**Hand-over note: visit to a lunar soil test centre**

The centre runs a bed of dry, abrasive regolith simulant, indoors and under full gravity. It shovels the soil into a conveyor by hand and wants that work done as it would be on the Moon. It needs a four-wheeled, radio-controlled test rover that digs loose soil, carries it and hands it over. We would build five a year.

**Work**
- Carry 0.44 kg of soil (1.45 g/cm³ loose) per trip.
- Dig at least 20 mm below the level the wheels stand on, with up to 60 N of push.
- Empty within 20 s into a hopper. Its lip is 140 mm above the floor and its opening 80 mm wide. The outlet must reach 100 mm beyond the rover's own wheels.
- Drive at 0.15 m/s or more.
- Straddle a stone 100 mm high and 120 mm wide.
- Turn round in an 800 mm lane.

**Size**
- At most 750 x 500 x 350 mm as it passes the airlock.
- At most 12.5 kg, so that one person can lift it out.

**Power and safety**
- 20 minutes of digging and driving per charge.
- The centre's chargers are for three-cell, 11.1 V lithium packs, with XT60 connectors.
- Two instruments draw 1 A each at pack voltage, also through XT60.
- If the radio link drops or the main switch opens, everything stands still within 1 s and nothing drops.
- Dust must stay out of whatever turns.

**Money and shop**
Factory cost should stay near €9,000 each. We are a small conveyor builder. Five machines a year pay for no moulds or forming tools, and one fitter assembles everything with hand tools.

**Design reasoning**

## What the soil and the hopper ask for

The payload is 440 / 1.45 = 303 cm³. The mouth must go 20 mm below the wheels to dig, yet clear the ground to drive, and the outlet must clear a 140 mm lip. So either the conveyor or the whole body has to tilt.

I size the drives at the mass limit: 12.5 kg plus soil weighs 127 N. On rough ground two diagonal wheels may carry it all, 63.5 N each.

## Choosing how to carry and how to tilt

| Question | Chosen | Rejected, and why |
|---|---|---|
| Conveyor | Turning tube with the flight fixed inside | Auger in a fixed pipe: grit grinds in the gap between flight and wall |
| Tilt | Each wheel on a powered swing arm | Tube tilting on a fixed frame: fewer drives, but with 100 mm under its middle for the stone, a 648 mm tube must slope 22° to dig; that takes 38 mm of swing room under a 176 mm box, and the wheels cannot follow rough ground |
| Arm drive | Four separate drives | One cross shaft per pair: at pivot height it would run into the tube, whose underside is 5 mm below the pivots |
| Steering | Skidding | Steered wheels: at least two more drives, against the cost aim |
| Flight | Printed nylon liners | Stainless ribbon: needs a forming tool and welding deep in a tube |

The pivots are 252 mm apart and the arms 100 mm long, swinging from 30° up to 90° down. With the front pair fully up and the rear pair down, the tube slopes 23.9° and its mouth reaches 28 mm below the wheels. The frame's front foot then has about 13 mm of air on flat ground. With all four down the tube is level, its underside 162 mm up.

## A tube that digs, carries and empties

The tube is 50 mm across, which enters the 80 mm opening easily and suits a standard 50 x 65 x 7 bearing. It is 24 pitches of 27 mm long. Between the 44.2 mm liner bore and the 10 mm core, each turn has about 36 cm³ of room, so the payload fills 35 %. The core keeps soil from spilling back on the climb.

The tube comes in lengths of 108, 432 and 108 mm, joined by couplers, so worn end liners slide out. A 3 mm stainless blade forms the first quarter turn and takes the stones. Its tabs stand in slots of the end tube and are welded.

The bearings' centres are 153 mm apart. If all 60 N pushes sideways at the mouth, the nearer bearing carries 60 x 400.5 / 153 = 157 N.

The drum motor lies beside the tube and drives a ring gear at 3:1. On 11.1 V the tube turns at 97 rpm, so 24 turns take 15 s.

## Nine drives from one motor face

All nine gear motors are 36 mm across with the same face and shaft, which limits the variety to buy and stock.

| Axis | Needs | Gives, rated / at current limit |
|---|---|---|
| Wheel | Digging: 60 N x 0.067 m / 4 = 1.0 N m; turning on the spot with the arms down also about 1.0 N m at friction 0.7 | 2.0 / 4.8 N m |
| Arm | 127 N / 4 x 0.1 m = 3.2 N m; on two wheels 6.4 N m | 5.7 / 11.4 N m |
| Drum | 60 N x 0.0235 m, plus soil: 1.5 N m, without felt drag | 2.3 / 5.2 N m |

At the mass limit an arm on two wheels exceeds its rating, but only while it lifts. The motor's maker must confirm 2.2 N m for the 12 s of a full swing. Spring-applied brakes are to hold it afterwards; their torque isn't specified yet and must be at least 6.4 / 3 = 2.1 N m at the motor shaft, more on a slope.

The arm's pinion pushes with 2 N m / 12.5 mm / cos 20° = 170 N. I take 60 N as the overhung load such a motor's shaft can bear, so a bearing in the case lid supports the pinion's hub. The drum pinion reaches 162 N at the current limit and gets a bearing in the bulkhead.

## Arms between two plates

Each side has two 3 mm plates, 25 mm apart. The arm swings between them on two 608 bearings whose centres are also 25 mm apart. The wheel stands outboard, so its weight loads the outer bearing with 63.5 x 84.5 / 25 = 215 N. With the arm down, a skid's side push of 45 N at the ground adds 45 x 167 / 25 = 300 N, which makes 515 N. Two bearings side by side, 7 mm apart, would see over three times that.

The arm's gear is a sector in a closed, greased case, whose walls are the end stops. Case, motor, gears and arm form one unit, built on the bench.

The wheel motor passes through the arm and reaches into the wheel, which keeps the width at 442 mm. Two 6001 bearings carry the wheel; the nearer one's centre is 5.5 mm from the tread's middle.

## Keeping dust out and heat moving

Felt rings close the drum bearings, gear cases and hubs. A skirt on each wheel overlaps its bearing carrier and retainer by 13 mm. The wheels are open between five spokes and have drain holes, so soil falls out. The aluminium gear case leads the drum motor's heat into the frame.

## Making five a year

| Pieces | Material | Process |
|---|---|---|
| Side plates, arms | Aluminium 5052, 6061 | Laser-cut; precise holes and edges on the mill |
| Bulkheads, arm cases and lids, gear case | Aluminium 6061 | Milled; seats and the dowel holes beside them share a set-up |
| Hubs | Aluminium 7075 | Turned, broached |
| Arm sectors, ring gear | Aluminium 7075 | Hobbed, hard anodised |
| Pinions | Steel C45 | Turned, broached, hobbed |
| Tubes | Stainless 304 | Turned, drilled, ground, polished |
| Flights, wheels, covers, caps, box | PA12 | Powder-printed, dyed |

Printing needs no tool and makes flight, core and sleeve in one piece. Plates and arms stay flat, so they need no bending tool. Motors, bearings, sensors, battery, connectors, dowels and screws are bought.

## Power, leads and stopping

The box sits over the tube, between the plates' towers, and holds a 5 Ah pack and one board. Digging and driving draw 4.8 A for the wheels, 1 A for their brakes, 3.5 A for the drum, 2 A for the instruments and 0.3 A for the logic: 11.6 A, or 26 minutes.

The main switch drops the motor relay. So does the controller, 0.15 s after losing the link. The spring-applied brakes of arms and wheels then close, and a resistor across the motor supply slows wheels and drum. The resistor alone would let the rover roll on a slope, so each wheel's brake holds 2 N m. Even two of them hold 2 x 2 / 0.067 = 60 N, the pull of 127 N on a 28° slope.

A stone that jams the tube can hold the drum motor at over twice its rated torque, and the motor has no temperature sensor. The controller cuts its drive when the encoder stays below three quarters of the set speed for 1 s, and keeps it off for 10 s. Even if the driver tries again and again, at 8 A instead of 3.5 A, the motor heats at only (8 / 3.5)² x 1 / 11 = 0.5 of its rated rate.

Each wheel's lead is tied to the arm motor's cover and again to the wheel motor's cover, and flexes only between the two ties. All leads but the antenna's leave the box through split grommets with ties behind them.

## Putting it together, and getting back in

1. The ring gear goes onto the centre tube and the liners into it, then the tube into the bulkheads with the drum drive.
2. Dowels square the inner plates on the bulkheads; tie bars go between.
3. The four arm units slide in from the sides, followed by spacers and outer plates.
4. Box, board, battery and leads follow, then end tubes and wheels.

For service, the wheels and outer plate of one side come off, the leads are unplugged and their ties cut, and the arm unit draws out sideways with its motor.

## Verdict against the brief

| Target | Verdict |
|---|---|
| 0.44 kg payload | To be tested. Estimated capacity is 0.53 kg at 19° and 0.46 kg at 23°, so almost no margin remains at full depth, 23.9°. Unless the test shows more, loads must be dug at 19°, which reaches 21 mm with the front arms fully up but leaves only about 6 mm of air under the frame's front foot |
| 20 mm deep | Met by geometry: 28 mm |
| 60 N push | Rated torque suffices if the felts drag less than 2.3 - 1.5 = 0.8 N m; at 11 kg the grip on loose soil must reach 60 / 108 = 0.56 of the weight; both to be tested |
| Empty in 20 s | 15 s calculated, at one pitch per turn; to be tested |
| Hopper | Met: 162 mm high for 140, 50 mm tube for 80, 131 mm beyond the wheels for 100 |
| 0.15 m/s | Met: 0.21 m/s |
| Stone | Met: 133 mm under the frame for 100, 139 mm between the wheel motors' covers for 120 |
| 800 mm lane | Met with arms down: 650 mm circle |
| 750 x 500 x 350 mm | Met with left and right arms alike: 650 x 442 x 313 mm at most |
| 12.5 kg | About 11 kg estimated; to be weighed |
| 20 minutes | 26 minutes calculated; to be tested |
| Charger, instruments | Met: three XT60 leads, 11.1 V pack |
| Stop in 1 s, nothing drops | To be tested, on level ground and on a slope, with the brakes' holding torque; two wheels' brakes hold up to 28° by calculation |
| Dust | To be tested |
| €9,000 | Not costed, and the parts list must be priced before release; common motor size, skid steering and tool-free processes serve it |
| One fitter, hand tools | Not shown: the blade's weld and the clinch nuts need more, so end tube and inner plates must be ordered with them in place; the press fits have to be tried by hand |

These weak spots stay open:
- The charging lead is live with the switch off. The centre must be asked whether a shrouded plug and a 5 A fuse are enough; otherwise the lead needs its own switch.
- Reaching the battery means undoing ten lid screws. Whether the centre wants to swap packs is still to be asked.
- The nylon flights will wear. A run in the simulant must set when to change them; if that is too often, they need a harder material.

design.py (build123d, millimetres) builds the pieces and their assembly, and ends with product, the parts list, where each made piece names the folder of its shop programs. Its other words: bodies: what moves as one, the first standing still; joins: how the copies of a body hold; joints: a tree, each at 0 in the pose drawn; couples: gears, screws, belts and cables; rolls: how it runs on the floor; cables: drawn only; order: each copy with the way it comes from, and how far; show: about six seconds of the product at work; along: threaded on before the wire is fixed; digs: goes into the ground; yearly: how many are made in a year; spec: the ratings, loads, sizes and flows of such a product; drives: what moves each axis; tools: tool points with their payload. Part 1 of 4:

FILE: design.py
"""Drum-conveyor lunar test rover: four wheels on powered swing arms, and a turning tube with a flight inside it."""

import math
from typing import NamedTuple

from build123d import *


# The chassis has x along the tube (the intake is at -x), y across and z up, from midway between the arm pivots.
# A size named ..._Y is a distance from the centre plane.

# Screws
CLEAR_M3, CLEAR_M4 = 3.4, 4.5
SINK_M3 = 6.8  # countersink for ISO 10642
TAPPING_PILOT = 2.3
THREAD_PITCH = {3: 0.5, 4: 0.7, 5: 0.8, 6: 0.75}
DOG_POINTS, DOG_POINT_PLAY = {4: (2.5, 1.25), 5: (3.5, 2.5)}, 0.1  # ISO 4028: diameter and length; play in the tube's holes
LEAD_IN, EDGE_BREAK = 0.5, 0.3
SEAT_GRIP, JOURNAL_GRIP = 0.012, 0.006  # interference of a bearing in an N7 seat and on a k5 journal
JOURNAL_PLAY = 0.012  # of a bearing on a sliding g6 journal
DOWEL_GRIP, DOWEL_PLAY = 0.02, 0.02  # in the reamed hole that keeps a dowel, and in the one that slides over it

# Side frames
PLATE_T, THICK_PLATE_T = 3, 5
PLATE_HALF, PLATE_BOTTOM, TOWER_TOP = 162, -34, 75
DIP_HALF, DIP_TOP = 98, 23
PLATE_CORNER_R, PLATE_FOOT_R = 10, 6
INNER_Y, PLATE_GAP = 103, 25
GAP_Y = INNER_Y + PLATE_T
OUTER_Y = GAP_Y + PLATE_GAP
PIVOT_X, PIVOT_WINDOW_D, MOTOR_WINDOW_D = 126, 13.5, 12
TOWER_SCREW_X, TOWER_SCREW_Z = 17.5, 66  # from the pivot
WEB_Z = -5  # middle of the slots and of the tie screws
VENT_X, VENT_L, VENT_W, VENT_STEP = 79, 40, 7, 15
UPRIGHT_X, UPRIGHT_L, UPRIGHT_W = 23, 44, 13
TIE_STEP, TIE_ROWS = 46, 16
TIE_BAR_D, TIE_THREAD_L = 10, 13
SPACER_D = 8
CLINCH_NUT = (6.3, 1.5, 4.2, 0.9)  # M3: body and shank, across and high

# Planetary gear motors: one face and shaft, three lengths
MOTOR_D, MOTOR_CAP_D = 36, 26
MOTOR_BOSS_D, MOTOR_BOSS_H, MOTOR_PILOT_PLAY, MOTOR_HOLE_D = 22, 2.5, 0.05, 37  # a whole motor passes the last
MOTOR_PCD, MOTOR_THREAD_L = 28, 7
SHAFT_D, SHAFT_FLAT, SHAFT_L, SHAFT_FLAT_L = 8, 7, 20, 15
BROACH_PILOT, BORE_PLAY = 6, 0.02  # the D bores of pinions and hubs, and their play on a side
RELIEF_D, RELIEF_L = 8.5, 2.2  # where a D bore clears the round part of the shaft
MOTOR_SOCKET_R, MOTOR_SOCKET_W = 16, 12
ARM_MOTOR_TURN = 45
ARM_MOTOR = (38, 22, 14)  # gearbox, can, and end cap with the brake, the encoder or both
WHEEL_BRAKE_L = 14  # behind the encoder
WHEEL_MOTOR = (39.5, 30, 8 + WHEEL_BRAKE_L)
DRUM_MOTOR = (33, 57, 14)
COVER_D, COVER_WALL, COVER_FLANGE_T, COVER_END_T = 40, 1.6, 3, 2
COVER_EAR_W, COVER_PCD, COVER_END_PLAY = 9, 47, 0.5
PORT_HOLE, PORT_ROOM, PORT_WALL, PORT_R, PORT_SETBACK = 12, 13.4, 2, 22.5, 6  # the hole passes a lead's plug, and a grommet then shuts it
PORT_GROMMET_D, PORT_GROMMET_BORE, LEAD_D = 15, 4, 4.2  # the grommet grips the three cores of a motor's lead
COVER_RING, COVER_GROOVE = (35, 1.5), (38, 2)  # an O-ring on the wheel motor's can, squeezed by a fifth
LIMITER_D, LIMITER_BORE, LIMITER_PLAY, LIMITER_EAR_R = 6, 4.2, 0.2, 5.5  # steel sleeves take the screws' clamp off the nylon
SADDLE_W, SADDLE_L, STRAP_PLAY = 6, 8, 0.5  # a wheel's lead is tied to a saddle at each end of its loop
SADDLE_DROP, SADDLE_Y = 25.5, 86  # the tie under the arm motor's cover
TONGUE_TIE_R, TONGUE_SIDE, TONGUE_T, TONGUE_ROOT = 37.5, 7.4, 5, 15  # the tie beside the wheel motor's port

# Arms
ARM_L, ARM_ROOT_R, ARM_NECK, ARM_HEAD_R = 100, 30, 17, 28
ARM_SLOTS, ARM_SLOT_SIZE, ARM_SLOT_Y, ARM_SLOT_ANGLE = (38, 51, 64), (15, 6), 9.5, 55
ARM_UP, ARM_DOWN = 30, -90  # the swing, from the chassis' x
FRONT_LIFT, REAR_LIFT = 14, -81

# Arm drives: each is one closed unit of case, motor, gears, shaft and arm, which draws out of the inner plate
ARM_MODULE, ARM_GEAR_TEETH, ARM_PINION_TEETH, BACKLASH = 1.25, 60, 20, 0.08
MOTOR_Z = ARM_MODULE * (ARM_GEAR_TEETH + ARM_PINION_TEETH) / 2
SECTOR_TEETH, SECTOR_HUB_R, SECTOR_ROOT_R, OVERTRAVEL = 23, 16, 2, 1  # the gear is a sector
PINION_BEARING, PINION_SHOULDER_D = (15, 24, 5, 17.9), 21  # 6802, open in the case's grease; the shoulder bears on its outer ring alone
ARM_PINION = dict(face=6, hub_d=PINION_BEARING[0] - JOURNAL_PLAY, hub_l=6, screw=3, relief=True)  # the hub slides into that bearing
PIVOT_BEARING = (8, 22, 7, 12.5)  # 608: bore, outside, width, inner ring
ARM_CASE_R, ARM_CASE_TOP, ARM_CASE_BOTTOM, ARM_CASE_CORNER_R, ARM_CASE_INSIDE_R = 42, 60, -32, 5, 5.5
ARM_CASE_T, ARM_CASE_FLOOR, RUNNING_GAP = 9, 3, 0.5
TIP_ROOM_D, TIP_ROOM_DEPTH = 26, 1  # in the case's floor, for the tips of gear screws that stand out of the sector
BOSS_D, BOSS_H, BOSS_BORE, BOSS_PLAY = 36, 8, 19, 0.2  # holds the inner bearing, and is the case's pilot in the plate
FAN_R, FAN_HUB_R, FAN_CORNER_R, LOBE_R, LOBE_WALL = 40, 19, 3.5, 5, 4  # the rooms of sector and pinion
ARM_CASE_SCREW_AT, TOP_SCREW_AT, ARM_LID_SCREWS_AT = (14, -26), (22.5, 38.5), [(23, -27), (23, 55)]
ACCESS_D, ACCESS_BOSS_D = 6.4, 11  # the top screws and their driver pass housing and lid
ARM_LID_T, DOME_WALL, DOME_BORE, PINION_RECESS = 3, 2, 17, 1
THIN_FELT_T, PIVOT_FELT_D, FELT_GRIP = 2, 38, 0.4  # a felt's bore is that much under its shaft
HOUSING_T, HOUSING_SIDE, HOUSING_SCREWS, HOUSING_LEG_W = 6, 36, 27, 10
HOUSING_DOWEL, HOUSING_DOWEL_AT, GEAR_DOWEL, DOWEL_FLOAT = (5, 24), (23, 47), (4, 12), 0.3  # the gear's dowel may lie that far off, radially
PILOT_D, PILOT_PLAY, SHAFT_FLANGE_D, GEAR_PCD, END_PLAY = 12, 0.03, 30, 22, 0.1
MAGNET_D, MAGNET_H, CENTRE_HOLE_D = 5, 2, 2.5
SENSOR_D, SENSOR_H, SENSOR_EAR_T, SENSOR_EAR_W, SENSOR_PCD, SENSOR_THREAD_L = 22, 9, 2.5, 6.4, 29, 7
SENSOR_Y = GAP_Y - BOSS_H
SHAFT_END_Y = SENSOR_Y + RUNNING_GAP
GEAR_Y = GAP_Y + ARM_CASE_FLOOR + RUNNING_GAP
ARM_LID_Y = GAP_Y + ARM_CASE_T
ARM_Y = ARM_LID_Y + ARM_LID_T + RUNNING_GAP

# Wheel carriers
STANDOFF_L, STANDOFF_AF, STANDOFF_PCD, STANDOFF_THREAD_L = 40, 5.5, 46, 8
MOTOR_FACE_Y = ARM_Y + THICK_PLATE_T + STANDOFF_L
CARRIER_D, CARRIER_L, CARRIER_SHOULDER_D, CARRIER_WINDOW_D, CARRIER_WINDOW_L = 54, 19, 24, 7, 14
FLANGE_T, SPIGOT_D, SPIGOT_H = 3, 38, 1.5
HUB_BEARING = (12, 28, 8, 17.1)  # 6001
CARRIER_Y = MOTOR_FACE_Y + FLANGE_T
RETAINER_Y = CARRIER_Y + CARRIER_L
HUB_BEARING_Y = RETAINER_Y - 2 * HUB_BEARING[2]
RETAINER_T, RETAINER_BORE, RETAINER_FLOOR = 3, 19, 1
FELT_T, FELT_SQUEEZE, HUB_FELT_D, HUB_FELT_BORE = 3, 0.5, 24, 15
HUB_NECK_D, HUB_FLANGE_D, HUB_FLANGE_T, HUB_PCD = 16, 38, 6, 30
HUB_NECK_L = RETAINER_FLOOR + FELT_T - FELT_SQUEEZE
CLIP_GROOVE_D, CLIP_GROOVE_W, CLIP_T, CLIP_LAND = 11.5, 1.1, 1, 1.5  # DIN 471, 12 mm
HUB_COUNTERBORE = (9, 8.5)  # shortens the broach's cut
HUB_END_Y = HUB_BEARING_Y - CLIP_GROOVE_W - CLIP_LAND
HUB_FACE_Y = RETAINER_Y + HUB_NECK_L + HUB_FLANGE_T

# Wheels
WHEEL_Y, WHEEL_W, WHEEL_R = 153, 68, 67
RIM_D, RIM_BORE = 110, 102
GROUSERS, GROUSER_T, GROUSER_ROOT_R, GROUSER_TAPER, GROUSER_NOSE_R = 16, 2.6, 2, 10, 16
DRAIN_D, DRAIN_STEP, DRAIN_REPEAT = 3.5, 18, 4  # every fourth gap is plain
SPOKES, SPOKE_T, SPOKE_DEPTH, SPOKE_ANGLE = 5, 5, 22, 4
TREAD_SCREW_R, LUG_W, LUG_T, LUG_SETBACK = 46.3, 9, 6, 2
CENTRE_RING_T, CENTRE_PLAY, CENTRE_SETBACK = 2, 0.3, 18
CENTRE_HUB_D, SKIRT_BORE, SKIRT_L, WEB_T, WEB_RECESS = 58, 55.4, 17, 4, 2.5
CLAMP_PLATE_D, CLAMP_PLATE_BORE = 41, 16  # spreads the wheel screws' clamp over the nylon web
CAP_H, CAP_T, CAP_EDGE_R = 8.5, 2, 5
HOOKS, HOOK_R, HOOK_W, HOOK_T, HOOK_BARB, HOOK_NOSE = 3, 24, 8, 1.6, 0.8, 3

# Drum
DRUM_Z, TUBE_D, TUBE_BORE, TUBE_LAND_D = 20, 50, 47, 49.98
TUBE_LEAD_IN, TUBE_PLAY = (0.5, 2), 0.04  # deep and long; play in couplers and collars
FLIGHT_PITCH, FLIGHT_TURNS, FLIGHT_T, FLIGHT_CORE_D = 27, 4, 2, 10  # the core keeps each pocket's soil from spilling back on the climb
FLIGHT_ANGLE, FLIGHT_NOSE = 180, 0.6  # where the flight crosses a section's end, clear of dogs and screws, and how thick it ends
SECTION_L, CENTRE_SECTIONS = FLIGHT_PITCH * FLIGHT_TURNS, 4
JOINT_X = SECTION_L * CENTRE_SECTIONS / 2
SLEEVE_D, SLEEVE_T, SLEEVE_HOLE = 46.6, 1.2, 3.9
DOGS, DOG_L, DOG_PLAY = [(30, 20), (130, 14), (290, 14)], 4, 0.3  # angle and width: two sections mate one way only
BLADE_T, BLADE_TILT, BLADE_BEVEL, BLADE_LAND, BLADE_PLAY = 3, 17, 30, 0.5, 0.1
BLADE_TURN, BLADE_STEP, BLADE_ROOM = 160, 0.6, 0.3  # where the flight takes over, from the mouth; how far under the blade's face; more room for the weld's error
BLADE_TAB_W, BLADE_TAB_STEP, BLADE_TAB_ANGLE, BLADE_SLOT = 7, 19, -45, (9.5, 3.15)  # two tabs stand in slots of the tube's wall
COUPLER_D, COUPLER_L, COUPLER_SCREW_X, COUPLER_SCREWS, DRUM_ANGLE = 60, 30, 8, 3, 105
COUPLER_SCREW, DOG_SCREW = (5, 8), (4, 6)  # thread and length
DRUM_BEARING = (50, 65, 7, 55.3)  # 6810
BULKHEAD_X, BULKHEAD_T, BULKHEAD_BORE = 73, 10, 60
BULKHEAD_TOP, BULKHEAD_BOTTOM, BULKHEAD_TOP_HALF, BULKHEAD_STEP_Y, BULKHEAD_R = 42, -46, 50, 90, 8  # from the drum's axis
BULKHEAD_SCREWS, BULKHEAD_THREAD_L, BULKHEAD_TOP_THREAD_L = (-14, -32), 12, 9
BULKHEAD_DOWELS, FRAME_DOWEL = (-5, -41), (4, 12)  # they space and square the bulkheads
POCKET_AT, POCKET_SIZE, POCKET_R, POCKET_DEPTH = (64, -26), (40, 30), 6, 7
SEAL_CAP_D, SEAL_CAP_T, SEAL_CAP_BORE, SEAL_CAP_PCD, DRUM_FELT_D = 79, 5, 51.2, 72, 65
INNER_CAP_BORE, INNER_CAP_THREAD_L, THRUST_NOSE_L = 56.2, 6, 6  # shuts the front bearing's inboard side
DRUM_MODULE, RING_TEETH, DRUM_PINION_TEETH, DRUM_SHIFT, DRUM_BACKLASH = 1.5, 48, 16, 0.3, 0.15
DRUM_CENTRES = DRUM_MODULE * (RING_TEETH + DRUM_PINION_TEETH) / 2
NOSE_D, NOSE_L, RING_FACE, COLLAR_D, COLLAR_L, END_FLOAT = 55, 1, 9, 61, 7.5, 0.5
DRUM_PINION_BEARING, DRUM_PINION_SHOULDER_D = (12, 18, 4, 13.8), 16  # 6701, in the rear bulkhead; the shoulder bears on its outer ring alone
DRUM_PINION = dict(face=RING_FACE, hub_d=20, hub_l=6, screw=3, relief=False,
                   journal_d=DRUM_PINION_BEARING[0] - JOURNAL_PLAY, journal_l=NOSE_L + DRUM_PINION_BEARING[2])  # the journal slides into that bearing
CASE_R, CASE_ROOM_R, CASE_LOBE_R, CASE_DEPTH, CASE_WALL, CASE_EAR_R = 41, 38.5, 21, 18.5, 3, 6.5
CASE_SCREWS, CASE_SCREW_SINK = [(-35, 34), (-35, -34), (72, 0)], (8, 4.5)
CASE_DOWELS, CASE_DOWEL, CASE_DOWEL_DEPTH = [(37, 23), (37, -23)], (4, 12), 7
KEY_HOLE, CASE_PLUG_D = 6, 9

# Electronics box
BOX_L, BOX_W, BOX_WALL, BOX_CORNER_R = 176, 198, 3, 3
FLOOR_Z = DRUM_Z + BULKHEAD_TOP
BOX_SKIRT, BOX_H, LID_T = 40, 60, 3  # below and above the floor's underside
LID_Z = FLOOR_Z + BOX_H
RIM_W, RIM_T, RIM_LIP, GASKET_T, GASKET_SEAT, GASKET_PLAY = 10, 5, 1.5, 3, 2, 0.2
LID_SCREW_EDGE, LID_SCREW_Y = 4.5, 35
LID_SCREW_X, LID_LAND_R = 55, 3  # the screws each side of the middle one
LID_SCREW_HOLE, LID_SCREW_SEAT = 3.8, (6.5, 1.5)  # shank and head float 0.4 each way, for the shrinkage of two prints
INSERT_D, INSERT_L, INSERT_BOSS = 4, 5, (8, 8)
LID_RIBS, LID_RIB_T, LID_LIP_T, LID_LIP_H, LID_PLAY = (26, 36), 2, 1.2, 4, 0.5
BOX_SCREW_Y, DRIVER_NOTCH_D = 22, 8.6
GROMMET_HOLE, GROMMET_BORE, GROMMET_D, GROMMET_LIP, GROMMET_BEAD = 16, 8, 19, 2, 0.6  # the hole passes a lead's plug
STRAP, STRAP_HEAD, BUNDLE_D, DRUM_BUNDLE_D = (2.5, 1), (3.6, 5, 4.7), 7.6, 5  # cable ties
GROMMET_Y, GROMMET_Z = 25, 105
FLOOR_GROMMET, LID_GROMMET, SWITCH_AT, SWITCH_HOLE = (-58, -78), (66, -4), (49, -19), 6.2
SWITCH_CASE, SWITCH_BUSH, SWITCH_LEVER, SWITCH_TILT, SWITCH_TAGS = (13.2, 7.9, 9.7), (6, 9), (3, 11), 12.5, (-4.7, 0)
SWITCH_PAD = (16, 12, 2)
ANTENNA, ANTENNA_AT, COAX_AT, COAX_HOLE = (25, 36, 1.5), (-74, 79), (-68, 65), 3
BOARD, BOARD_CORNER_R, BOARD_HOLE, BOARD_BOSS = (150, 112, 1.6), 3, 3.2, (7, 7)
BOARD_SCREWS = [(x, y) for x in (-70.5, 0, 70.5) for y in (-51.5, 0, 51.5) if x or y]
BOARD_Z = FLOOR_Z + BOX_WALL + BOARD_BOSS[1]
SOCKET_X, ARM_SOCKET_Y, WHEEL_SOCKET_Y = 60, 15, 35
DRUM_SOCKET, LID_SOCKET, BATTERY_SOCKET, RADIO_AT = (-26, -44), (28, -42), (-24, 40), (6, 11)
SOCKET, PLUG, PLUG_ENTRY = (15.7, 7.4, 9.9), (12.9, 6.9, 7.5), 7  # wheels: Micro-Fit 3.0, eight ways
ARM_HEADER, ARM_PLUG = (12.7, 7.4, 9.9), (9.9, 6.9, 7.5)  # Micro-Fit 3.0, six ways
DRUM_HEADER, DRUM_PLUG, MINI_FIT_ENTRY, MINI_FIT_PITCH = (13.8, 9.6, 12.8), (13.8, 9.6, 10), 9.6, 4.2  # Mini-Fit Jr., six ways
LID_HEADER, LID_PLUG = (18, 9.6, 12.8), (18, 9.6, 10)  # Mini-Fit Jr., eight ways
XT60, XT60_ENTRY = (15.5, 8, 8.5), 7  # the grip of an XT60, and how far its nose enters
XT60_POLES, XT60_PIN_D, RADIO_SOCKET_H = 7.2, 4.5, 3.2
MAIN_FUSE_AT, FUSE_PEG_D = (-4.5, 40), 2.4
BATTERY, BATTERY_Y, PAD_T, PAD_SQUEEZE = (135, 25, 44), 75, 3, 1
BATTERY_Z = FLOOR_Z + BOX_WALL + PAD_T - PAD_SQUEEZE
BATTERY_POST_X, BATTERY_POST_D, BATTERY_BAR, FENCE, FENCE_PLAY = 72.5, 8, (154, 14, 3), (2, 10), 0.8
TAB_W, TAB_T, TAB_LEGS, TAB_BEND_R, TAB_DROP = 20, 0.4, (28, 30), 2, 3  # lifts the battery out
POWER_PLUGS = [(108, 18, 139, -90), (97, -24, 139, -90), (96, -48, 139, 90)]  # place and turn: the charger's, then the two outlets

ON = (Align.CENTER, Align.CENTER, Align.MIN)
UNDER = (Align.CENTER, Align.CENTER, Align.MAX)


def polar(radius, angle):
    return radius * math.cos(math.radians(angle)), radius * math.sin(math.radians(angle))


def ring_of(diameter, count, start=0):
    return [polar(diameter / 2, start + 360 * k / count) for k in range(count)]


def square_of(side):
    return [(side / 2 * a, side / 2 * b) for a, b in ((1, 1), (-1, -1), (1, -1), (-1, 1))]


def radial(radius, angle, z):
    """A place on a cylinder about z, whose own z points outward."""
    return Rot(0, 0, angle) * Pos(radius, 0, z) * Rot(0, 90, 0)


def blind_thread(d, depth):
    """Taps the piece in hand at its present locations; the drill runs three pitches further."""
    Hole(d / 2, depth)
    Hole((d - THREAD_PITCH[d]) / 2, depth + 3 * THREAD_PITCH[d])


def wedge(radius, middle, half):
    """A slice of a disc, half degrees to each side of its middle."""
    with BuildSketch() as piece:
        with BuildLine():
            rim = CenterArc((0, 0), radius, middle - half, 2 * half)
            Polyline(rim @ 1, (0, 0), rim @ 0)
        make_face()
    return piece.sketch


def at_radius(radius):
    """Picks the corners that lie on a circle about the origin."""
    return lambda corner: abs(math.hypot(corner.X, corner.Y) - radius) < 0.01


def half_section(points):
    """The face that a turned piece is revolved from; points are (radius, z)."""
    with BuildSketch(Plane.XZ) as section:
        with BuildLine():
            Polyline(points, close=True)
        make_face()
    return section.sketch


def d_bore():
    """Takes a gear motor's 8 mm D shaft; the flat lies on +x."""
    with BuildSketch() as bore:
        Circle(SHAFT_D / 2 + BORE_PLAY)
        with Locations((SHAFT_FLAT - SHAFT_D / 2 + BORE_PLAY, 0)):
            Rectangle(SHAFT_D, SHAFT_D, align=(Align.MIN, Align.CENTER), mode=Mode.SUBTRACT)
    return bore.sketch


def gear_outline(module, teeth, backlash, shift=0.0):
    """Involute teeth of 20 degrees, the first on +x."""
    pressure, pitch_r = math.radians(20), module * teeth / 2
    base_r, tip_r, root_r = pitch_r * math.cos(pressure), pitch_r + module * (1 + shift), pitch_r - module * (1.25 - shift)
    involute = lambda angle: math.tan(angle) - angle
    thickness = module * (math.pi / 2 + 2 * shift * math.tan(pressure)) - backlash
    half = lambda r: math.degrees(thickness / 2 / pitch_r + involute(pressure) - involute(math.acos(min(base_r / r, 1))))
    start_r = max(base_r, root_r)
    radii = [start_r + (tip_r - start_r) * (k / 4) ** 1.5 for k in range(5)]
    with BuildSketch() as outline:
        with BuildLine():
            for at in (360 * k / teeth for k in range(teeth)):
                for way in (-1, 1):
                    Spline([polar(r, at + way * half(r)) for r in radii])
                    if root_r < start_r:
                        Line(polar(root_r, at + way * half(root_r)), polar(start_r, at + way * half(root_r)))
                ThreePointArc([polar(tip_r, at + way * half(tip_r)) for way in (-1, 0, 1)])
                ThreePointArc([polar(root_r, at + turn) for turn in (half(root_r), 180 / teeth, 360 / teeth - half(root_r))])
        make_face()
    return outline.sketch


# ---------------------------------------------------------------- side frames

HANDS = (-1, 1)
TOWER_SCREWS = [(way * TOWER_SCREW_X, TOWER_SCREW_Z) for way in HANDS]
TIE_X = (-TIE_STEP, 0, TIE_STEP)
TIE_UPPER_Z, TIE_LOWER_Z = WEB_Z + TIE_ROWS / 2, WEB_Z - TIE_ROWS / 2
TIE_SCREWS = [(x, z) for z in (TIE_UPPER_Z, TIE_LOWER_Z) for x in TIE_X]
BULKHEAD_MID_X = BULKHEAD_X + BULKHEAD_T / 2
FRAME_SCREWS, FRAME_DOWELS = ([(hand * BULKHEAD_MID_X, DRUM_Z + z) for hand in HANDS for z in heights] for heights in (BULKHEAD_SCREWS, BULKHEAD_DOWELS))
MOTOR_SCREWS = ring_of(MOTOR_PCD, 4, 45)
ARM_MOTOR_SCREWS = ring_of(MOTOR_PCD, 4, 45 - ARM_MOTOR_TURN)
ARM_CASE_SCREWS, TOP_SCREWS, ARM_LID_SCREWS, HOUSING_DOWELS = ([(way * x, z) for x, z in half for way in HANDS]
                                                               for half in ([ARM_CASE_SCREW_AT], [TOP_SCREW_AT], ARM_LID_SCREWS_AT, [HOUSING_DOWEL_AT]))
CLINCH_HOLES = [(hand * PIVOT_X + x, z) for hand in HANDS for x, z in TOP_SCREWS]
HOUSING_HOLES, SENSOR_SCREWS = square_of(HOUSING_SCREWS), ring_of(SENSOR_PCD, 2, 90)


def side_outline():
    """What the inner and the outer plate share."""
    with BuildSketch() as outline:
        with Locations((0, PLATE_BOTTOM)):
            Rectangle(2 * PLATE_HALF, TOWER_TOP - PLATE_BOTTOM, align=(Align.CENTER, Align.MIN))
        with Locations((0, DIP_TOP)):
            Rectangle(2 * DIP_HALF, TOWER_TOP, align=(Align.CENTER, Align.MIN), mode=Mode.SUBTRACT)
        fillet(outline.vertices().filter_by_position(Axis.Y, DIP_TOP, TOWER_TOP), PLATE_CORNER_R)
        fillet(outline.vertices().group_by(Axis.Y)[0], PLATE_FOOT_R)
        with Locations(*[(hand * UPRIGHT_X, WEB_Z) for hand in HANDS]):
            SlotOverall(UPRIGHT_L, UPRIGHT_W, rotation=90, mode=Mode.SUBTRACT)
        with Locations(*TIE_SCREWS):
            Circle(CLEAR_M4 / 2, mode=Mode.SUBTRACT)
        with Locations(*[(hand * PIVOT_X, 0) for hand in HANDS]), Locations(*TOWER_SCREWS):
            Circle(CLEAR_M4 / 2, mode=Mode.SUBTRACT)
    return outline.sketch


def open_rims(faces):
    """Outline, slots and windows of a side plate: the edges that a finger or a lead can meet."""
    return ShapeList(wire for face in faces for wire in face.wires() if wire.bounding_box().size.X > SPACER_D)


def make_outer_plate():
    with BuildPart() as plate:
        extrude(side_outline(), PLATE_T)
        with BuildSketch():
            with GridLocations(2 * VENT_X, VENT_STEP, 2, 3), Locations((0, WEB_Z)):
                SlotOverall(VENT_L, VENT_W)
            with Locations(*[(hand * PIVOT_X, 0) for hand in HANDS]):
                Circle(PIVOT_WINDOW_D / 2)
                with Locations((0, MOTOR_Z)):
                    Circle(MOTOR_WINDOW_D / 2)
                with Locations(*HOUSING_HOLES):
                    Circle(CLEAR_M3 / 2)
        extrude(amount=PLATE_T, mode=Mode.SUBTRACT)
        chamfer(open_rims(plate.faces().filter_by(Plane.XY)).edges(), EDGE_BREAK)
    return plate.part


def make_inner_plate():
    with BuildPart() as plate:
        extrude(side_outline(), PLATE_T)
        with Locations(*FRAME_SCREWS):
            Hole(CLEAR_M4 / 2)
        with Locations(*FRAME_DOWELS):
            Hole((FRAME_DOWEL[0] + DOWEL_PLAY) / 2)
        with Locations(*CLINCH_HOLES):
            Hole(CLINCH_NUT[2] / 2)
        with Locations(*[(hand * PIVOT_X, 0) for hand in HANDS]):
            Hole((BOSS_D + BOSS_PLAY) / 2)
            with Locations((0, MOTOR_Z)):
                Hole(MOTOR_HOLE_D / 2)
            with Locations(*ARM_CASE_SCREWS):
                Hole(CLEAR_M4 / 2)
        chamfer(open_rims(plate.faces().filter_by(Plane.XY)).edges(), EDGE_BREAK)
    return plate.part


def make_tie_bar():
    with BuildPart() as bar:
        Cylinder(TIE_BAR_D / 2, 2 * INNER_Y)
        chamfer(bar.edges().filter_by(GeomType.CIRCLE), LEAD_IN)
        with Locations(Pos(0, 0, INNER_Y), Pos(0, 0, -INNER_Y) * Rot(180, 0, 0)):
            blind_thread(4, TIE_THREAD_L)
    return bar.part


# ---------------------------------------------------------------- arms

GEAR_SCREWS, GEAR_DOWEL_AT = ring_of(GEAR_PCD, 4, 45), (GEAR_PCD / 2, 0)
STANDOFFS = ring_of(STANDOFF_PCD, 4, 45)
COVER_EARS = ring_of(COVER_PCD, 2, 90)
PIVOT_SHAFT_L = OUTER_Y + PLATE_T - SHAFT_END_Y
SHAFT_FLANGE_Z, SHAFT_FLANGE_T = GEAR_Y + THICK_PLATE_T - SHAFT_END_Y, ARM_Y - GEAR_Y - THICK_PLATE_T
SECTOR_MIDDLE, SECTOR_HALF = 90 - (ARM_UP + ARM_DOWN) / 2, 180 * SECTOR_TEETH / ARM_GEAR_TEETH
FAN_HALF = SECTOR_HALF + (ARM_UP - ARM_DOWN) / 2 + OVERTRAVEL
LOBE_SIDE = MOTOR_PCD / math.sqrt(2) + 2 * LOBE_R
PIVOT_SEAT_D, MOTOR_PILOT_D = PIVOT_BEARING[1] - SEAT_GRIP, MOTOR_BOSS_D + MOTOR_PILOT_PLAY
PINION_SEAT_D, PINION_SHOULDER_Z = PINION_BEARING[1] - SEAT_GRIP, PINION_RECESS + PINION_BEARING[2]
DOME_D, DOME_ROOM_H = PINION_BEARING[1] + 2 * DOME_WALL, GAP_Y + SHAFT_L + RUNNING_GAP - ARM_LID_Y


def arm_case_outline():
    """It keeps above the plates' lower edge, so that the frame lands first."""
    with BuildSketch() as outline:
        Circle(ARM_CASE_R)
        RectangleRounded(2 * (PIVOT_X - DIP_HALF), ARM_CASE_TOP, ARM_CASE_CORNER_R, align=(Align.CENTER, Align.MIN))
        with Locations((0, MOTOR_Z)):
            RectangleRounded(LOBE_SIDE + 2 * LOBE_WALL, LOBE_SIDE + 2 * LOBE_WALL, LOBE_R + LOBE_WALL, rotation=45)
        with Locations((0, ARM_CASE_BOTTOM)):
            Rectangle(2 * ARM_CASE_R, ARM_CASE_R, align=(Align.CENTER, Align.MAX), mode=Mode.SUBTRACT)
        corners = outline.vertices()
        neck = corners.filter_by_position(Axis.Y, ARM_CASE_TOP, ARM_CASE_TOP).sort_by_distance((0, ARM_CASE_TOP))[:2]
        fillet(neck + corners.filter_by(at_radius(ARM_CASE_R)).filter_by(lambda corner: abs(corner.Y) > 1), ARM_CASE_INSIDE_R)
    return outline.sketch


def arm_case_room():
    """The two straight walls of the fan stop the sector, just past the ends of the swing."""
    with BuildSketch() as room:
        add(wedge(FAN_R, 90, FAN_HALF))
        fillet(room.vertices().filter_by(at_radius(FAN_R)), FAN_CORNER_R)
        Circle(FAN_HUB_R)
        with Locations((0, MOTOR_Z)):
            RectangleRounded(LOBE_SIDE, LOBE_SIDE, LOBE_R, rotation=45)
    return room.sketch


def make_arm_case():
    """Its back, z = 0, lies on the inner plate. Bearing seat, motor pilot and dowels fix the mesh and the pivot's line. It is packed with grease."""
    with BuildPart() as case:
        extrude(arm_case_outline(), ARM_CASE_T, dir=(0, 0, 1))
        Cylinder(BOSS_D / 2, BOSS_H, align=UNDER)
        chamfer(case.edges().group_by(Axis.Z)[0], LEAD_IN)
        with BuildSketch(Plane.XY.offset(ARM_CASE_FLOOR)):
            add(arm_case_room())
        extrude(amount=ARM_CASE_T, dir=(0, 0, 1), mode=Mode.SUBTRACT)
        with Locations((0, 0, ARM_CASE_FLOOR)):
            CounterBoreHole(BOSS_BORE / 2, PIVOT_SEAT_D / 2, ARM_CASE_FLOOR + PIVOT_BEARING[2])
            Hole(TIP_ROOM_D / 2, TIP_ROOM_DEPTH)
        with Locations((0, 0, ARM_CASE_FLOOR - TIP_ROOM_DEPTH)):
            CounterSinkHole(BOSS_BORE / 2, PIVOT_BEARING[1] / 2 + LEAD_IN, counter_sink_angle=90, depth=LEAD_IN)
        with Locations((0, MOTOR_Z, ARM_CASE_FLOOR)):
            Hole(MOTOR_PILOT_D / 2)
            with Locations(*ARM_MOTOR_SCREWS):
                CounterSinkHole(CLEAR_M3 / 2, SINK_M3 / 2, counter_sink_angle=90)
        for points, diameter in ((HOUSING_DOWELS, HOUSING_DOWEL[0] - DOWEL_GRIP), (ARM_CASE_SCREWS, 4), (TOP_SCREWS, CLEAR_M3), (ARM_LID_SCREWS, 3)):
            with Locations(*points):
                Hole(diameter / 2)
        with Locations(*[Pos(x, y, -BOSS_H) * Rot(180, 0, 0) for x, y in SENSOR_SCREWS]):
            blind_thread(3, SENSOR_THREAD_L)
    return case.part


def make_arm_case_lid():
    """Its underside is z = 0. A dome holds the bearing of the pinion's hub, which the case's dowels bring into line with the motor,
    so that the teeth do not overhang the motor's shaft. A felt closes round the pivot shaft's flange."""
    with BuildPart() as lid:
        extrude(arm_case_outline(), ARM_LID_T, dir=(0, 0, 1))
        with Locations((0, MOTOR_Z)):
            Cylinder(DOME_D / 2, DOME_ROOM_H + DOME_WALL, align=ON)
            chamfer(lid.edges().group_by(Axis.Z)[-1], LEAD_IN)
            Hole(DOME_BORE / 2, DOME_ROOM_H)
            Hole(PINION_SHOULDER_D / 2, PINION_SHOULDER_Z + RUNNING_GAP)
            Hole(PINION_SEAT_D / 2, PINION_SHOULDER_Z)
            Hole(LOBE_SIDE / 2, PINION_RECESS)
        with Locations((0, MOTOR_Z, PINION_RECESS)):
            Cone(PINION_SEAT_D / 2 + LEAD_IN, PINION_SEAT_D / 2, LEAD_IN, align=ON, mode=Mode.SUBTRACT)
        Hole(SHAFT_FLANGE_D / 2 + RUNNING_GAP)
        Hole(PIVOT_FELT_D / 2, THIN_FELT_T)
        with Locations(*[Pos(x, y) * Rot(180, 0, 0) for x, y in HOUSING_DOWELS]):
            CounterSinkHole((HOUSING_DOWEL[0] + DOWEL_PLAY) / 2, HOUSING_DOWEL[0] / 2 + LEAD_IN, counter_sink_angle=90)
        with Locations(*TOP_SCREWS):
            Hole(ACCESS_D / 2)
        with Locations(*[(x, y, ARM_LID_T) for x, y in ARM_LID_SCREWS]):
            CounterSinkHole(CLEAR_M3 / 2, SINK_M3 / 2, counter_sink_angle=90)
    return lid.part


def make_pivot_felt():
    return ring(PIVOT_FELT_D, SHAFT_FLANGE_D - FELT_GRIP, THIN_FELT_T)


def make_pivot_housing():
    """Holds the outer bearing; z = 0 lies on the outer plate. Its legs slide over the case's dowels, which bring the two bearings into line."""
    with BuildPart() as housing:
        with BuildSketch():
            RectangleRounded(HOUSING_SIDE, HOUSING_SIDE, (HOUSING_SIDE - HOUSING_SCREWS) / 2)
            for x, y in HOUSING_DOWELS:
                root = math.copysign(HOUSING_SIDE - HOUSING_LEG_W, x) / 2
                SlotCenterPoint(((x + root) / 2, y / 2), (x, y), HOUSING_LEG_W)
            with Locations(*TOP_SCREWS):
                Circle(ACCESS_BOSS_D / 2)
        extrude(amount=HOUSING_T)
        with Locations(*TOP_SCREWS):
            Hole(ACCESS_D / 2)
        with Locations((0, 0, HOUSING_T)):
            CounterSinkHole(PIVOT_SEAT_D / 2, PIVOT_BEARING[1] / 2 + LEAD_IN, counter_sink_angle=90)
            with Locations(*HOUSING_DOWELS):
                CounterSinkHole((HOUSING_DOWEL[0] + DOWEL_PLAY) / 2, HOUSING_DOWEL[0] / 2 + LEAD_IN, counter_sink_angle=90)
        with Locations(*HOUSING_HOLES):
            Hole(1.5)
    return housing.part


def pivot_shaft_profile():
    """From the inboard end to the outboard end. Both journals slide into their bearings; the pilots' ends bear on the inner rings."""
    journal, pilot, flange = (PIVOT_BEARING[0] - JOURNAL_PLAY) / 2, (PILOT_D - PILOT_PLAY) / 2, SHAFT_FLANGE_D / 2
    first, second, back = GAP_Y + END_PLAY - SHAFT_END_Y, OUTER_Y - PIVOT_BEARING[2] - END_PLAY - SHAFT_END_Y, SHAFT_FLANGE_Z + SHAFT_FLANGE_T
    return [(journal - LEAD_IN, 0), (journal, LEAD_IN), (journal, first), (pilot - LEAD_IN, first), (pilot, first + LEAD_IN),
            (pilot, SHAFT_FLANGE_Z), (flange, SHAFT_FLANGE_Z), (flange, back - LEAD_IN), (flange - LEAD_IN, back), (pilot, back),
            (pilot, second - LEAD_IN), (pilot - LEAD_IN, second), (journal, second), (journal, PIVOT_SHAFT_L - LEAD_IN), (journal - LEAD_IN, PIVOT_SHAFT_L)]


def make_pivot_shaft():
    """The dowel through its flange carries the torque from gear to arm."""
    with BuildPart() as shaft:
        revolve(half_section([(0, 0), *pivot_shaft_profile(), (0, PIVOT_SHAFT_L)]), Axis.Z)
        Hole(MAGNET_D / 2 + 0.05, MAGNET_H)
        with Locations((0, 0, PIVOT_SHAFT_L)):
            Cone(0, CENTRE_HOLE_D / 2, CENTRE_HOLE_D / 2, align=UNDER, mode=Mode.SUBTRACT)
        with Locations(*GEAR_SCREWS):
            Hole(CLEAR_M3 / 2)
        with Locations(GEAR_DOWEL_AT):
            Hole((GEAR_DOWEL[0] - DOWEL_GRIP) / 2)
    return shaft.part


def dowel_slot():
    """Close across, where it takes the torque, and long toward the pilot, which alone centres the piece."""
    with BuildSketch() as slot:
        with Locations(GEAR_DOWEL_AT):
            SlotCenterToCenter(2 * DOWEL_FLOAT, GEAR_DOWEL[0] + DOWEL_PLAY)
    return slot.sketch


def make_arm():
    with BuildPart() as arm:
        with BuildSketch() as outline:
            Circle(ARM_ROOT_R)
            lean = math.degrees(math.asin((ARM_ROOT_R - ARM_NECK) / ARM_L))
            x, y = polar(ARM_ROOT_R, 90 - lean)
            Polygon((x, y), (x, -y), (ARM_L, -ARM_NECK), (ARM_L, ARM_NECK), align=None)
            with Locations((ARM_L, 0)):
                Circle(ARM_HEAD_R)
            fillet(outline.vertices().filter_by_position(Axis.X, ARM_L / 2, ARM_L), PLATE_CORNER_R)
            with Locations(*[Location((x, way * ARM_SLOT_Y), way * ARM_SLOT_ANGLE) for x in ARM_SLOTS for way in HANDS]):
                SlotOverall(*ARM_SLOT_SIZE, mode=Mode.SUBTRACT)
        extrude(amount=THICK_PLATE_T)
        Hole(PILOT_D / 2)
        extrude(dowel_slot(), THICK_PLATE_T, mode=Mode.SUBTRACT)
        with Locations(*[(x, y, THICK_PLATE_T) for x, y in GEAR_SCREWS]):
            CounterSinkHole(CLEAR_M3 / 2, SINK_M3 / 2, counter_sink_angle=90)
        with Locations((ARM_L, 0)):
            Hole(MOTOR_HOLE_D / 2)
            with Locations(*STANDOFFS):
                Hole(CLEAR_M3 / 2)
            with Locations(*COVER_EARS):
                Hole(1.5)
    return arm.part


def sector_blank():
    with BuildSketch() as blank:
        add(wedge(ARM_MODULE * (ARM_GEAR_TEETH / 2 + 1), SECTOR_MIDDLE, SECTOR_HALF))
        Circle(SECTOR_HUB_R)
        fillet(blank.vertices().filter_by(at_radius(SECTOR_HUB_R)).filter_by(lambda corner: abs(corner.Y) > 1), SECTOR_ROOT_R)
    return blank.sketch


def make_arm_gear():
    """Turned over, it serves the arms of the other hand."""
    with BuildPart() as gear:
        extrude(sector_blank(), THICK_PLATE_T, dir=(0, 0, 1))
        extrude(gear_outline(ARM_MODULE, ARM_GEAR_TEETH, BACKLASH), THICK_PLATE_T, dir=(0, 0, 1), mode=Mode.INTERSECT)
        Hole(PILOT_D / 2)
        extrude(dowel_slot(), THICK_PLATE_T, mode=Mode.SUBTRACT)
        with Locations(*GEAR_SCREWS):
            Hole(1.5)
    return gear.part


def pinion(module, teeth, backlash, shift, face, hub_d, hub_l, screw, relief, journal_d=0, journal_l=0):
    """Teeth from z = 0, then a hub; a journal, if it has one, lies below. The D bore carries the torque; the set screw, on +x, only keeps it from sliding."""
    with BuildPart() as wheel:
        extrude(gear_outline(module, teeth, backlash, shift), face)
        Cylinder(hub_d / 2, face + hub_l, align=ON)
        chamfer(wheel.edges().group_by(Axis.Z)[-1], LEAD_IN)
        if journal_l:
            Cylinder(journal_d / 2, journal_l, align=UNDER)
            chamfer(wheel.edges().group_by(Axis.Z)[0], LEAD_IN)
        with Locations(Pos(0, 0, -journal_l) * Rot(180, 0, 0), Pos(0, 0, face + hub_l)):
            CounterSinkHole(BROACH_PILOT / 2, SHAFT_D / 2 + EDGE_BREAK, counter_sink_angle=90)
        extrude(d_bore(), face + hub_l, both=True, mode=Mode.SUBTRACT)
        if relief:
            Hole(RELIEF_D / 2, RELIEF_L)
        with Locations(radial(0, 0, face + hub_l / 2)):
            Cylinder(screw / 2, hub_d / 2, align=ON, mode=Mode.SUBTRACT)
    return wheel.part


def make_arm_pinion():
    return pinion(ARM_MODULE, ARM_PINION_TEETH, BACKLASH, 0, **ARM_PINION)


# The covers hang below z = 0. A tie's z runs along its lead, with the saddle on its +y side.
ARM_SLEEVE_L, WHEEL_SLEEVE_L = sum(ARM_MOTOR) - PLATE_T, sum(WHEEL_MOTOR) - STANDOFF_L - THICK_PLATE_T
ARM_PORT, WHEEL_PORT = radial(PORT_R, 90, PORT_SETBACK - ARM_SLEEVE_L), radial(PORT_R, 180, PORT_SETBACK + WHEEL_BRAKE_L - WHEEL_SLEEVE_L)
SADDLE_FLAT = LEAD_D - BUNDLE_D / 2  # from the tie's middle
SADDLE = Pos(0, -SADDLE_DROP, SADDLE_Y - INNER_Y) * Rot(0, 90, 0)
TONGUE = WHEEL_PORT * Pos(-TONGUE_SIDE, 0, TONGUE_TIE_R - PORT_R) * Rot(0, 0, 90)


def cover_sleeve(motor, port):
    """A cup over a motor, with a flat-topped port for a grommet over the motor's socket."""
    room = motor + COVER_END_PLAY
    with BuildPart() as sleeve:
        Cylinder(COVER_D / 2, room + COVER_END_T, align=UNDER)
        fillet(sleeve.edges().group_by(Axis.Z)[0], 1.5)
        with Locations(port):
            Cylinder(PORT_ROOM / 2 + COVER_WALL, PORT_R / 2, align=UNDER)
            Hole(PORT_HOLE / 2, PORT_WALL)
        with Locations(port * Pos(0, 0, -PORT_WALL)):
            Cylinder(PORT_ROOM / 2, PORT_R / 4, align=UNDER, mode=Mode.SUBTRACT)
        Cylinder(COVER_D / 2 - COVER_WALL, room, align=UNDER, mode=Mode.SUBTRACT)
    return sleeve.part


def strap_way(depth):
    """The groove in which a tie passes behind its saddle."""
    with BuildPart() as way:
        Cylinder(BUNDLE_D / 2 + depth, STRAP[0] + 2 * STRAP_PLAY)
        Hole(BUNDLE_D / 2)
    return way.part


def make_arm_motor_cover():
    screws = [(x, z - MOTOR_Z) for x, z in TOWER_SCREWS]
    with BuildPart() as cover:
        with BuildSketch():
            Circle(COVER_D / 2)
            for screw in screws:
                SlotCenterPoint((screw[0] / 2, screw[1] / 2), screw, 2 * LIMITER_EAR_R)
            Circle(COVER_D / 2 - COVER_WALL, mode=Mode.SUBTRACT)
            with Locations(*screws):
                Circle((LIMITER_D + LIMITER_PLAY) / 2, mode=Mode.SUBTRACT)
        extrude(amount=-COVER_FLANGE_T)
        add(cover_sleeve(ARM_SLEEVE_L, ARM_PORT))
        with Locations(SADDLE * Pos(0, SADDLE_FLAT, 0)):
            Box(SADDLE_W, SADDLE_DROP - SADDLE_FLAT - (COVER_D - COVER_WALL) / 2, SADDLE_L, align=(Align.CENTER, Align.MIN, Align.CENTER))
        with Locations(SADDLE):
            add(strap_way(STRAP[1] + STRAP_PLAY), mode=Mode.SUBTRACT)
    return cover.part


def make_wheel_motor_cover():
    """Its O-ring keeps out the soil that passes between motor and arm. The tongue stands clear of the port, so that plug and grommet go straight in."""
    root, tip, back = (COVER_D - COVER_WALL) / 2 - TONGUE_TIE_R, SADDLE_L / 2, SADDLE_FLAT + TONGUE_T
    with BuildPart() as cover:
        with BuildSketch():
            SlotCenterToCenter(COVER_PCD, COVER_EAR_W, rotation=90)
            Circle(COVER_D / 2 - COVER_WALL, mode=Mode.SUBTRACT)
            with Locations(*COVER_EARS):
                Circle(CLEAR_M3 / 2, mode=Mode.SUBTRACT)
        extrude(amount=-COVER_FLANGE_T)
        add(cover_sleeve(WHEEL_SLEEVE_L, WHEEL_PORT))
        Hole(COVER_GROOVE[0] / 2, COVER_GROOVE[1])
        with BuildSketch(Plane(TONGUE) * Plane.YZ.location):
            Polygon((SADDLE_FLAT, root), (TONGUE_ROOT, root), (back, -tip), (back, tip), (SADDLE_FLAT, tip), align=None)
        extrude(amount=SADDLE_W / 2, both=True)
        with Locations(TONGUE):
            add(strap_way(TONGUE_T), mode=Mode.SUBTRACT)
    return cover.part


# ---------------------------------------------------------------- wheel carriers

WHEEL_SCREWS = ring_of(HUB_PCD, 4, 45)
CARRIER_WINDOWS = ring_of((CARRIER_D + HUB_BEARING[1]) / 2 + 3, 4)
HUB_L = HUB_FACE_Y - HUB_END_Y

def motor_flange_profiles():
    """Outside and bore, each from the motor's face to the spigot."""
    outer, spigot, bore, top = CARRIER_D / 2, (SPIGOT_D - PILOT_PLAY) / 2, MOTOR_PILOT_D / 2, FLANGE_T + SPIGOT_H
    return ([(outer, 0), (outer, FLANGE_T), (spigot, FLANGE_T), (spigot, top - EDGE_BREAK), (spigot - EDGE_BREAK, top)],
            [(bore + EDGE_BREAK, 0), (bore, EDGE_BREAK), (bore, top)])


def make_motor_flange():
    outside, bore = motor_flange_profiles()
    with BuildPart() as flange:
        revolve(half_section(outside + bore[::-1]), Axis.Z)
        with Locations(*STANDOFFS):
            Hole(CLEAR_M3 / 2)
        with Locations(*[(x, y, FLANGE_T + SPIGOT_H) for x, y in MOTOR_SCREWS]):
            CounterSinkHole(CLEAR_M3 / 2, SINK_M3 / 2, counter_sink_angle=90)
    return flange.part


def hub_carrier_profiles():
    """Outside and bore, each from the motor flange outward."""
    outer, recess, shoulder, seat = CARRIER_D / 2, SPIGOT_D / 2, CARRIER_SHOULDER_D / 2, HUB_BEARING[1] / 2
    floor, depth = HUB_BEARING_Y - CARRIER_Y, SPIGOT_H + 0.1
    return ([(outer - LEAD_IN, 0), (outer, LEAD_IN), (outer, CARRIER_L - LEAD_IN), (outer - LEAD_IN, CARRIER_L)],
            [(recess + EDGE_BREAK, 0), (recess, EDGE_BREAK), (recess, depth), (shoulder, depth), (shoulder, floor), (seat, floor),
             (seat, CARRIER_L - LEAD_IN), (seat + LEAD_IN, CARRIER_L)])


def make_hub_carrier():
    outside, bore = hub_carrier_profiles()
    with BuildPart() as carrier:
        revolve(half_section(outside + bore[::-1]), Axis.Z)
        with Locations(*STANDOFFS):
            Hole(CLEAR_M3 / 2)
        with Locations(*[(x, y, CARRIER_L) for x, y in CARRIER_WINDOWS]):
            Hole(CARRIER_WINDOW_D / 2, CARRIER_WINDOW_L)
    return carrier.part


def make_bearing_retainer():
    with BuildPart() as retainer:
        Cylinder(CARRIER_D / 2, RETAINER_T, align=ON)
        with Locations((0, 0, RETAINER_T)):
            CounterBoreHole(RETAINER_BORE / 2, HUB_FELT_D / 2, RETAINER_T - RETAINER_FLOOR)
            with Locations(*STANDOFFS):
                CounterSinkHole(CLEAR_M3 / 2, SINK_M3 / 2, counter_sink_angle=90)
    return retainer.part


def ring(outside, bore, height):
    with BuildPart() as piece:
        Cylinder(outside / 2, height, align=ON)
        Hole(bore / 2)
    return piece.part


def make_hub_felt():
    return ring(HUB_FELT_D, HUB_FELT_BORE, FELT_T)


def hub_profile():
    """From the circlip's end to the wheel's face, without the groove."""
    seat, neck, flange, shoulder = (HUB_BEARING[0] + JOURNAL_GRIP) / 2, HUB_NECK_D / 2, HUB_FLANGE_D / 2, RETAINER_Y - HUB_END_Y
    return [(seat - LEAD_IN, 0), (seat, LEAD_IN), (seat, shoulder), (neck - EDGE_BREAK, shoulder), (neck, shoulder + EDGE_BREAK), (neck, HUB_L - HUB_FLANGE_T),
            (flange, HUB_L - HUB_FLANGE_T), (flange, HUB_L - LEAD_IN), (flange - LEAD_IN, HUB_L)]


def make_hub():
    """The motor's shaft is bonded into the D bore, so that the flat bears over its whole width and nothing works loose when the wheel reverses."""
    with BuildPart() as hub:
        revolve(half_section([(0, 0), *hub_profile(), (0, HUB_L)]), Axis.Z)
        with BuildSketch(Plane.XY.offset(CLIP_LAND)):
            Circle(HUB_NECK_D / 2)
            Circle(CLIP_GROOVE_D / 2, mode=Mode.SUBTRACT)
        extrude(amount=CLIP_GROOVE_W, mode=Mode.SUBTRACT)
        extrude(d_bore(), HUB_L, mode=Mode.SUBTRACT)
        Hole(RELIEF_D / 2, RELIEF_L)
        with Locations((0, 0, HUB_L)):
            Hole(HUB_COUNTERBORE[0] / 2, HUB_COUNTERBORE[1])
        with Locations(*WHEEL_SCREWS):
            Hole(2)
    return hub.part


# ---------------------------------------------------------------- wheels: z = 0 is the tread's inboard edge

SPOKE_ANGLES = [SPOKE_ANGLE + 360 * k / SPOKES for k in range(SPOKES)]
TREAD_SCREWS = [polar(TREAD_SCREW_R, angle) for angle in SPOKE_ANGLES]
DRAIN_ANGLES = [360 * (k + 0.5) / GROUSERS for k in range(GROUSERS) if k % DRAIN_REPEAT]
DRAIN_ROWS = [WHEEL_W / 2 + k * DRAIN_STEP for k in (-1, 0, 1)]
WEB_BACK, WEB_FRONT = HUB_FACE_Y - WHEEL_Y - WEB_RECESS, HUB_FACE_Y - WHEEL_Y + WEB_T
HOOK_ANGLES = [360 * k / HOOKS for k in range(HOOKS)]


def make_tread():
    with BuildPart() as tread:
        with BuildSketch() as section:
            Circle(RIM_D / 2)
            with PolarLocations(0, GROUSERS):
                Rectangle(WHEEL_R + 1, GROUSER_T, align=(Align.MIN, Align.CENTER))
            fillet(section.vertices().filter_by(at_radius(RIM_D / 2)), GROUSER_ROOT_R)
        extrude(amount=WHEEL_W)
        with BuildSketch(Plane.XZ) as envelope:  # the grousers run down to the rim at its outboard edge
            Polygon((RIM_BORE / 2, 0), (WHEEL_R, 0), (WHEEL_R, WHEEL_W - GROUSER_TAPER), (RIM_D / 2 + 2.5, WHEEL_W), (RIM_BORE / 2, WHEEL_W), align=None)
            fillet(envelope.vertices().group_by(Axis.X)[-1].sort_by(Axis.Y)[-1], GROUSER_NOSE_R)
        revolve(axis=Axis.Z, mode=Mode.INTERSECT)
        with BuildSketch(Plane.XY.offset(LUG_SETBACK)):
            with PolarLocations(RIM_BORE / 2, SPOKES, SPOKE_ANGLE):
                SlotCenterToCenter(2 * (RIM_BORE / 2 - TREAD_SCREW_R), LUG_W)
            Circle(RIM_BORE / 2 + 1, mode=Mode.INTERSECT)
            with Locations(*TREAD_SCREWS):
                Circle(CLEAR_M3 / 2, mode=Mode.SUBTRACT)
        extrude(amount=LUG_T)
        with Locations(*[radial(RIM_BORE / 2 - 1, angle, z) for angle in DRAIN_ANGLES for z in DRAIN_ROWS]):
            Cylinder(DRAIN_D / 2, WHEEL_R, align=ON, mode=Mode.SUBTRACT)
    return tread.part


def make_wheel_centre():
    outer, back, front = RIM_BORE / 2 - CENTRE_PLAY, LUG_SETBACK + LUG_T, WHEEL_W - CENTRE_SETBACK
    with BuildPart() as centre:
        with BuildSketch(Plane.XY.offset(back)):
            Circle(outer)
            Circle(outer - CENTRE_RING_T, mode=Mode.SUBTRACT)
        extrude(amount=front - back)
        with Locations(*[(x, y, back) for x, y in TREAD_SCREWS]):
            Cylinder(LUG_W / 2 - 0.7, WEB_FRONT - back, align=ON)
        with BuildSketch(Plane.XY.offset(WEB_FRONT)):
            with PolarLocations(CENTRE_HUB_D / 2 - 1, SPOKES, SPOKE_ANGLE):
                Rectangle(TREAD_SCREW_R - CENTRE_HUB_D / 2 + 1, SPOKE_T, align=(Align.MIN, Align.CENTER))
        extrude(amount=-SPOKE_DEPTH)
        revolve(half_section([(SHAFT_D, WEB_FRONT), (CENTRE_HUB_D / 2, WEB_FRONT), (CENTRE_HUB_D / 2, WEB_BACK - SKIRT_L), (SKIRT_BORE / 2 + LEAD_IN, WEB_BACK - SKIRT_L),
                              (SKIRT_BORE / 2, WEB_BACK - SKIRT_L + LEAD_IN), (SKIRT_BORE / 2, WEB_BACK), (HUB_FLANGE_D / 2 + 0.15, WEB_BACK),
                              (HUB_FLANGE_D / 2 + 0.15, WEB_FRONT - WEB_T), (SHAFT_D, WEB_FRONT - WEB_T)]), Axis.Z)
        with Locations(*WHEEL_SCREWS):
            Hole(CLEAR_M4 / 2)
        with Locations(*[(x, y, back) for x, y in TREAD_SCREWS]):
            Hole(TAPPING_PILOT / 2, 12)
        with Locations(*[Rot(0, 0, angle) * Pos(HOOK_R + 0.1, 0, WEB_BACK) for angle in HOOK_ANGLES]):
            Box(HOOK_T + HOOK_BARB + 0.6, HOOK_W + 0.6, WEB_FRONT, align=(Align.MAX, Align.CENTER, Align.MIN), mode=Mode.SUBTRACT)
        between_spokes = [a for a in DRAIN_ANGLES if min(abs((a - s + 180) % 360 - 180) for s in SPOKE_ANGLES) > 7]
        with Locations(*[radial(outer - CENTRE_RING_T - 1, angle, z) for angle in between_spokes for z in DRAIN_ROWS[:2]]):
            Cylinder(DRAIN_D / 2, WHEEL_R, align=ON, mode=Mode.SUBTRACT)
    return centre.part


def make_clamp_plate():
    with BuildPart() as plate:
        add(ring(CLAMP_PLATE_D, CLAMP_PLATE_BORE, PLATE_T))
        with Locations(*WHEEL_SCREWS):
            Hole(CLEAR_M4 / 2)
    return plate.part


def make_hub_cap():
    """Its hooks slope both ways, so that it pulls off by hand."""
    catch = WEB_BACK - WEB_FRONT + 0.05
    with BuildPart() as cap:
        Cylinder(CENTRE_HUB_D / 2, CAP_H, align=ON)
        fillet(cap.edges().group_by(Axis.Z)[-1], CAP_EDGE_R)
        Cylinder(CENTRE_HUB_D / 2 - 3, CAP_H - CAP_T, align=ON, mode=Mode.SUBTRACT)
        with BuildSketch(*[Plane.XZ.rotated((0, 0, angle)) for angle in HOOK_ANGLES]):
            Polygon((HOOK_R - HOOK_T, CAP_H - CAP_T), (HOOK_R - HOOK_T, catch - HOOK_NOSE), (HOOK_R - 0.2, catch - HOOK_NOSE), (HOOK_R + HOOK_BARB, catch - HOOK_BARB - 0.3),
                    (HOOK_R + HOOK_BARB, catch - HOOK_BARB), (HOOK_R, catch), (HOOK_R, CAP_H - CAP_T), align=None)
        extrude(amount=HOOK_W / 2, both=True)
    return cap.part


# ---------------------------------------------------------------- drum

SCREW_ANGLES = [360 * k / COUPLER_SCREWS for k in range(COUPLER_SCREWS)]  # of couplers, ring gear and thrust collar
SEAL_CAP_SCREWS, INNER_CAP_SCREWS = ring_of(SEAL_CAP_PCD, 4), ring_of(SEAL_CAP_PCD, 4, 45)
RING_SCREW_Z, COLLAR_SCREW_Z = NOSE_L + RING_FACE + COLLAR_L / 2, THRUST_NOSE_L + COLLAR_L / 2
COUPLER_HOLE, COLLAR_HOLE = (DOG_POINTS[d][0] + DOG_POINT_PLAY for d, _ in (COUPLER_SCREW, DOG_SCREW))
CENTRE_TUBE_HOLES = [(COUPLER_SCREW_X - JOINT_X, COUPLER_HOLE), (JOINT_X - COUPLER_SCREW_X, COUPLER_HOLE),
                     (BULKHEAD_X - RING_SCREW_Z, COLLAR_HOLE), (END_FLOAT + COLLAR_SCREW_Z - BULKHEAD_X, COLLAR_HOLE)]
END_TUBE_HOLES, OUTLET_TUBE_HOLES = [(SECTION_L - COUPLER_SCREW_X, COUPLER_HOLE)], [(COUPLER_SCREW_X, COUPLER_HOLE)]
HANDOVER_Z = FLIGHT_PITCH * BLADE_TURN / 360  # from the mouth to the flight's leading edge
BLADE_Z = HANDOVER_Z + FLIGHT_T / 2 + BLADE_STEP
BLADE_AT = Pos(0, 0, BLADE_Z) * Rot(0, 0, FLIGHT_ANGLE + BLADE_TURN) * Rot(BLADE_TILT, 0, 0) * Pos(0, 0, -BLADE_T)  # from the mouth
BLADE_SLOTS_AT = BLADE_AT * radial(0, BLADE_TAB_ANGLE, BLADE_T / 2)  # its z runs along the tabs
BLADE_TABS = [(0, way * BLADE_TAB_STEP / 2) for way in HANDS]


def tube_lead_in(at, inward):
    """The outside of a tube's end, from its face: a broken edge, then a taper."""
    outer, (deep, long) = TUBE_LAND_D / 2, TUBE_LEAD_IN
    return [(outer - deep, at), (outer - deep + EDGE_BREAK, at + inward * EDGE_BREAK), (outer, at + inward * long)]
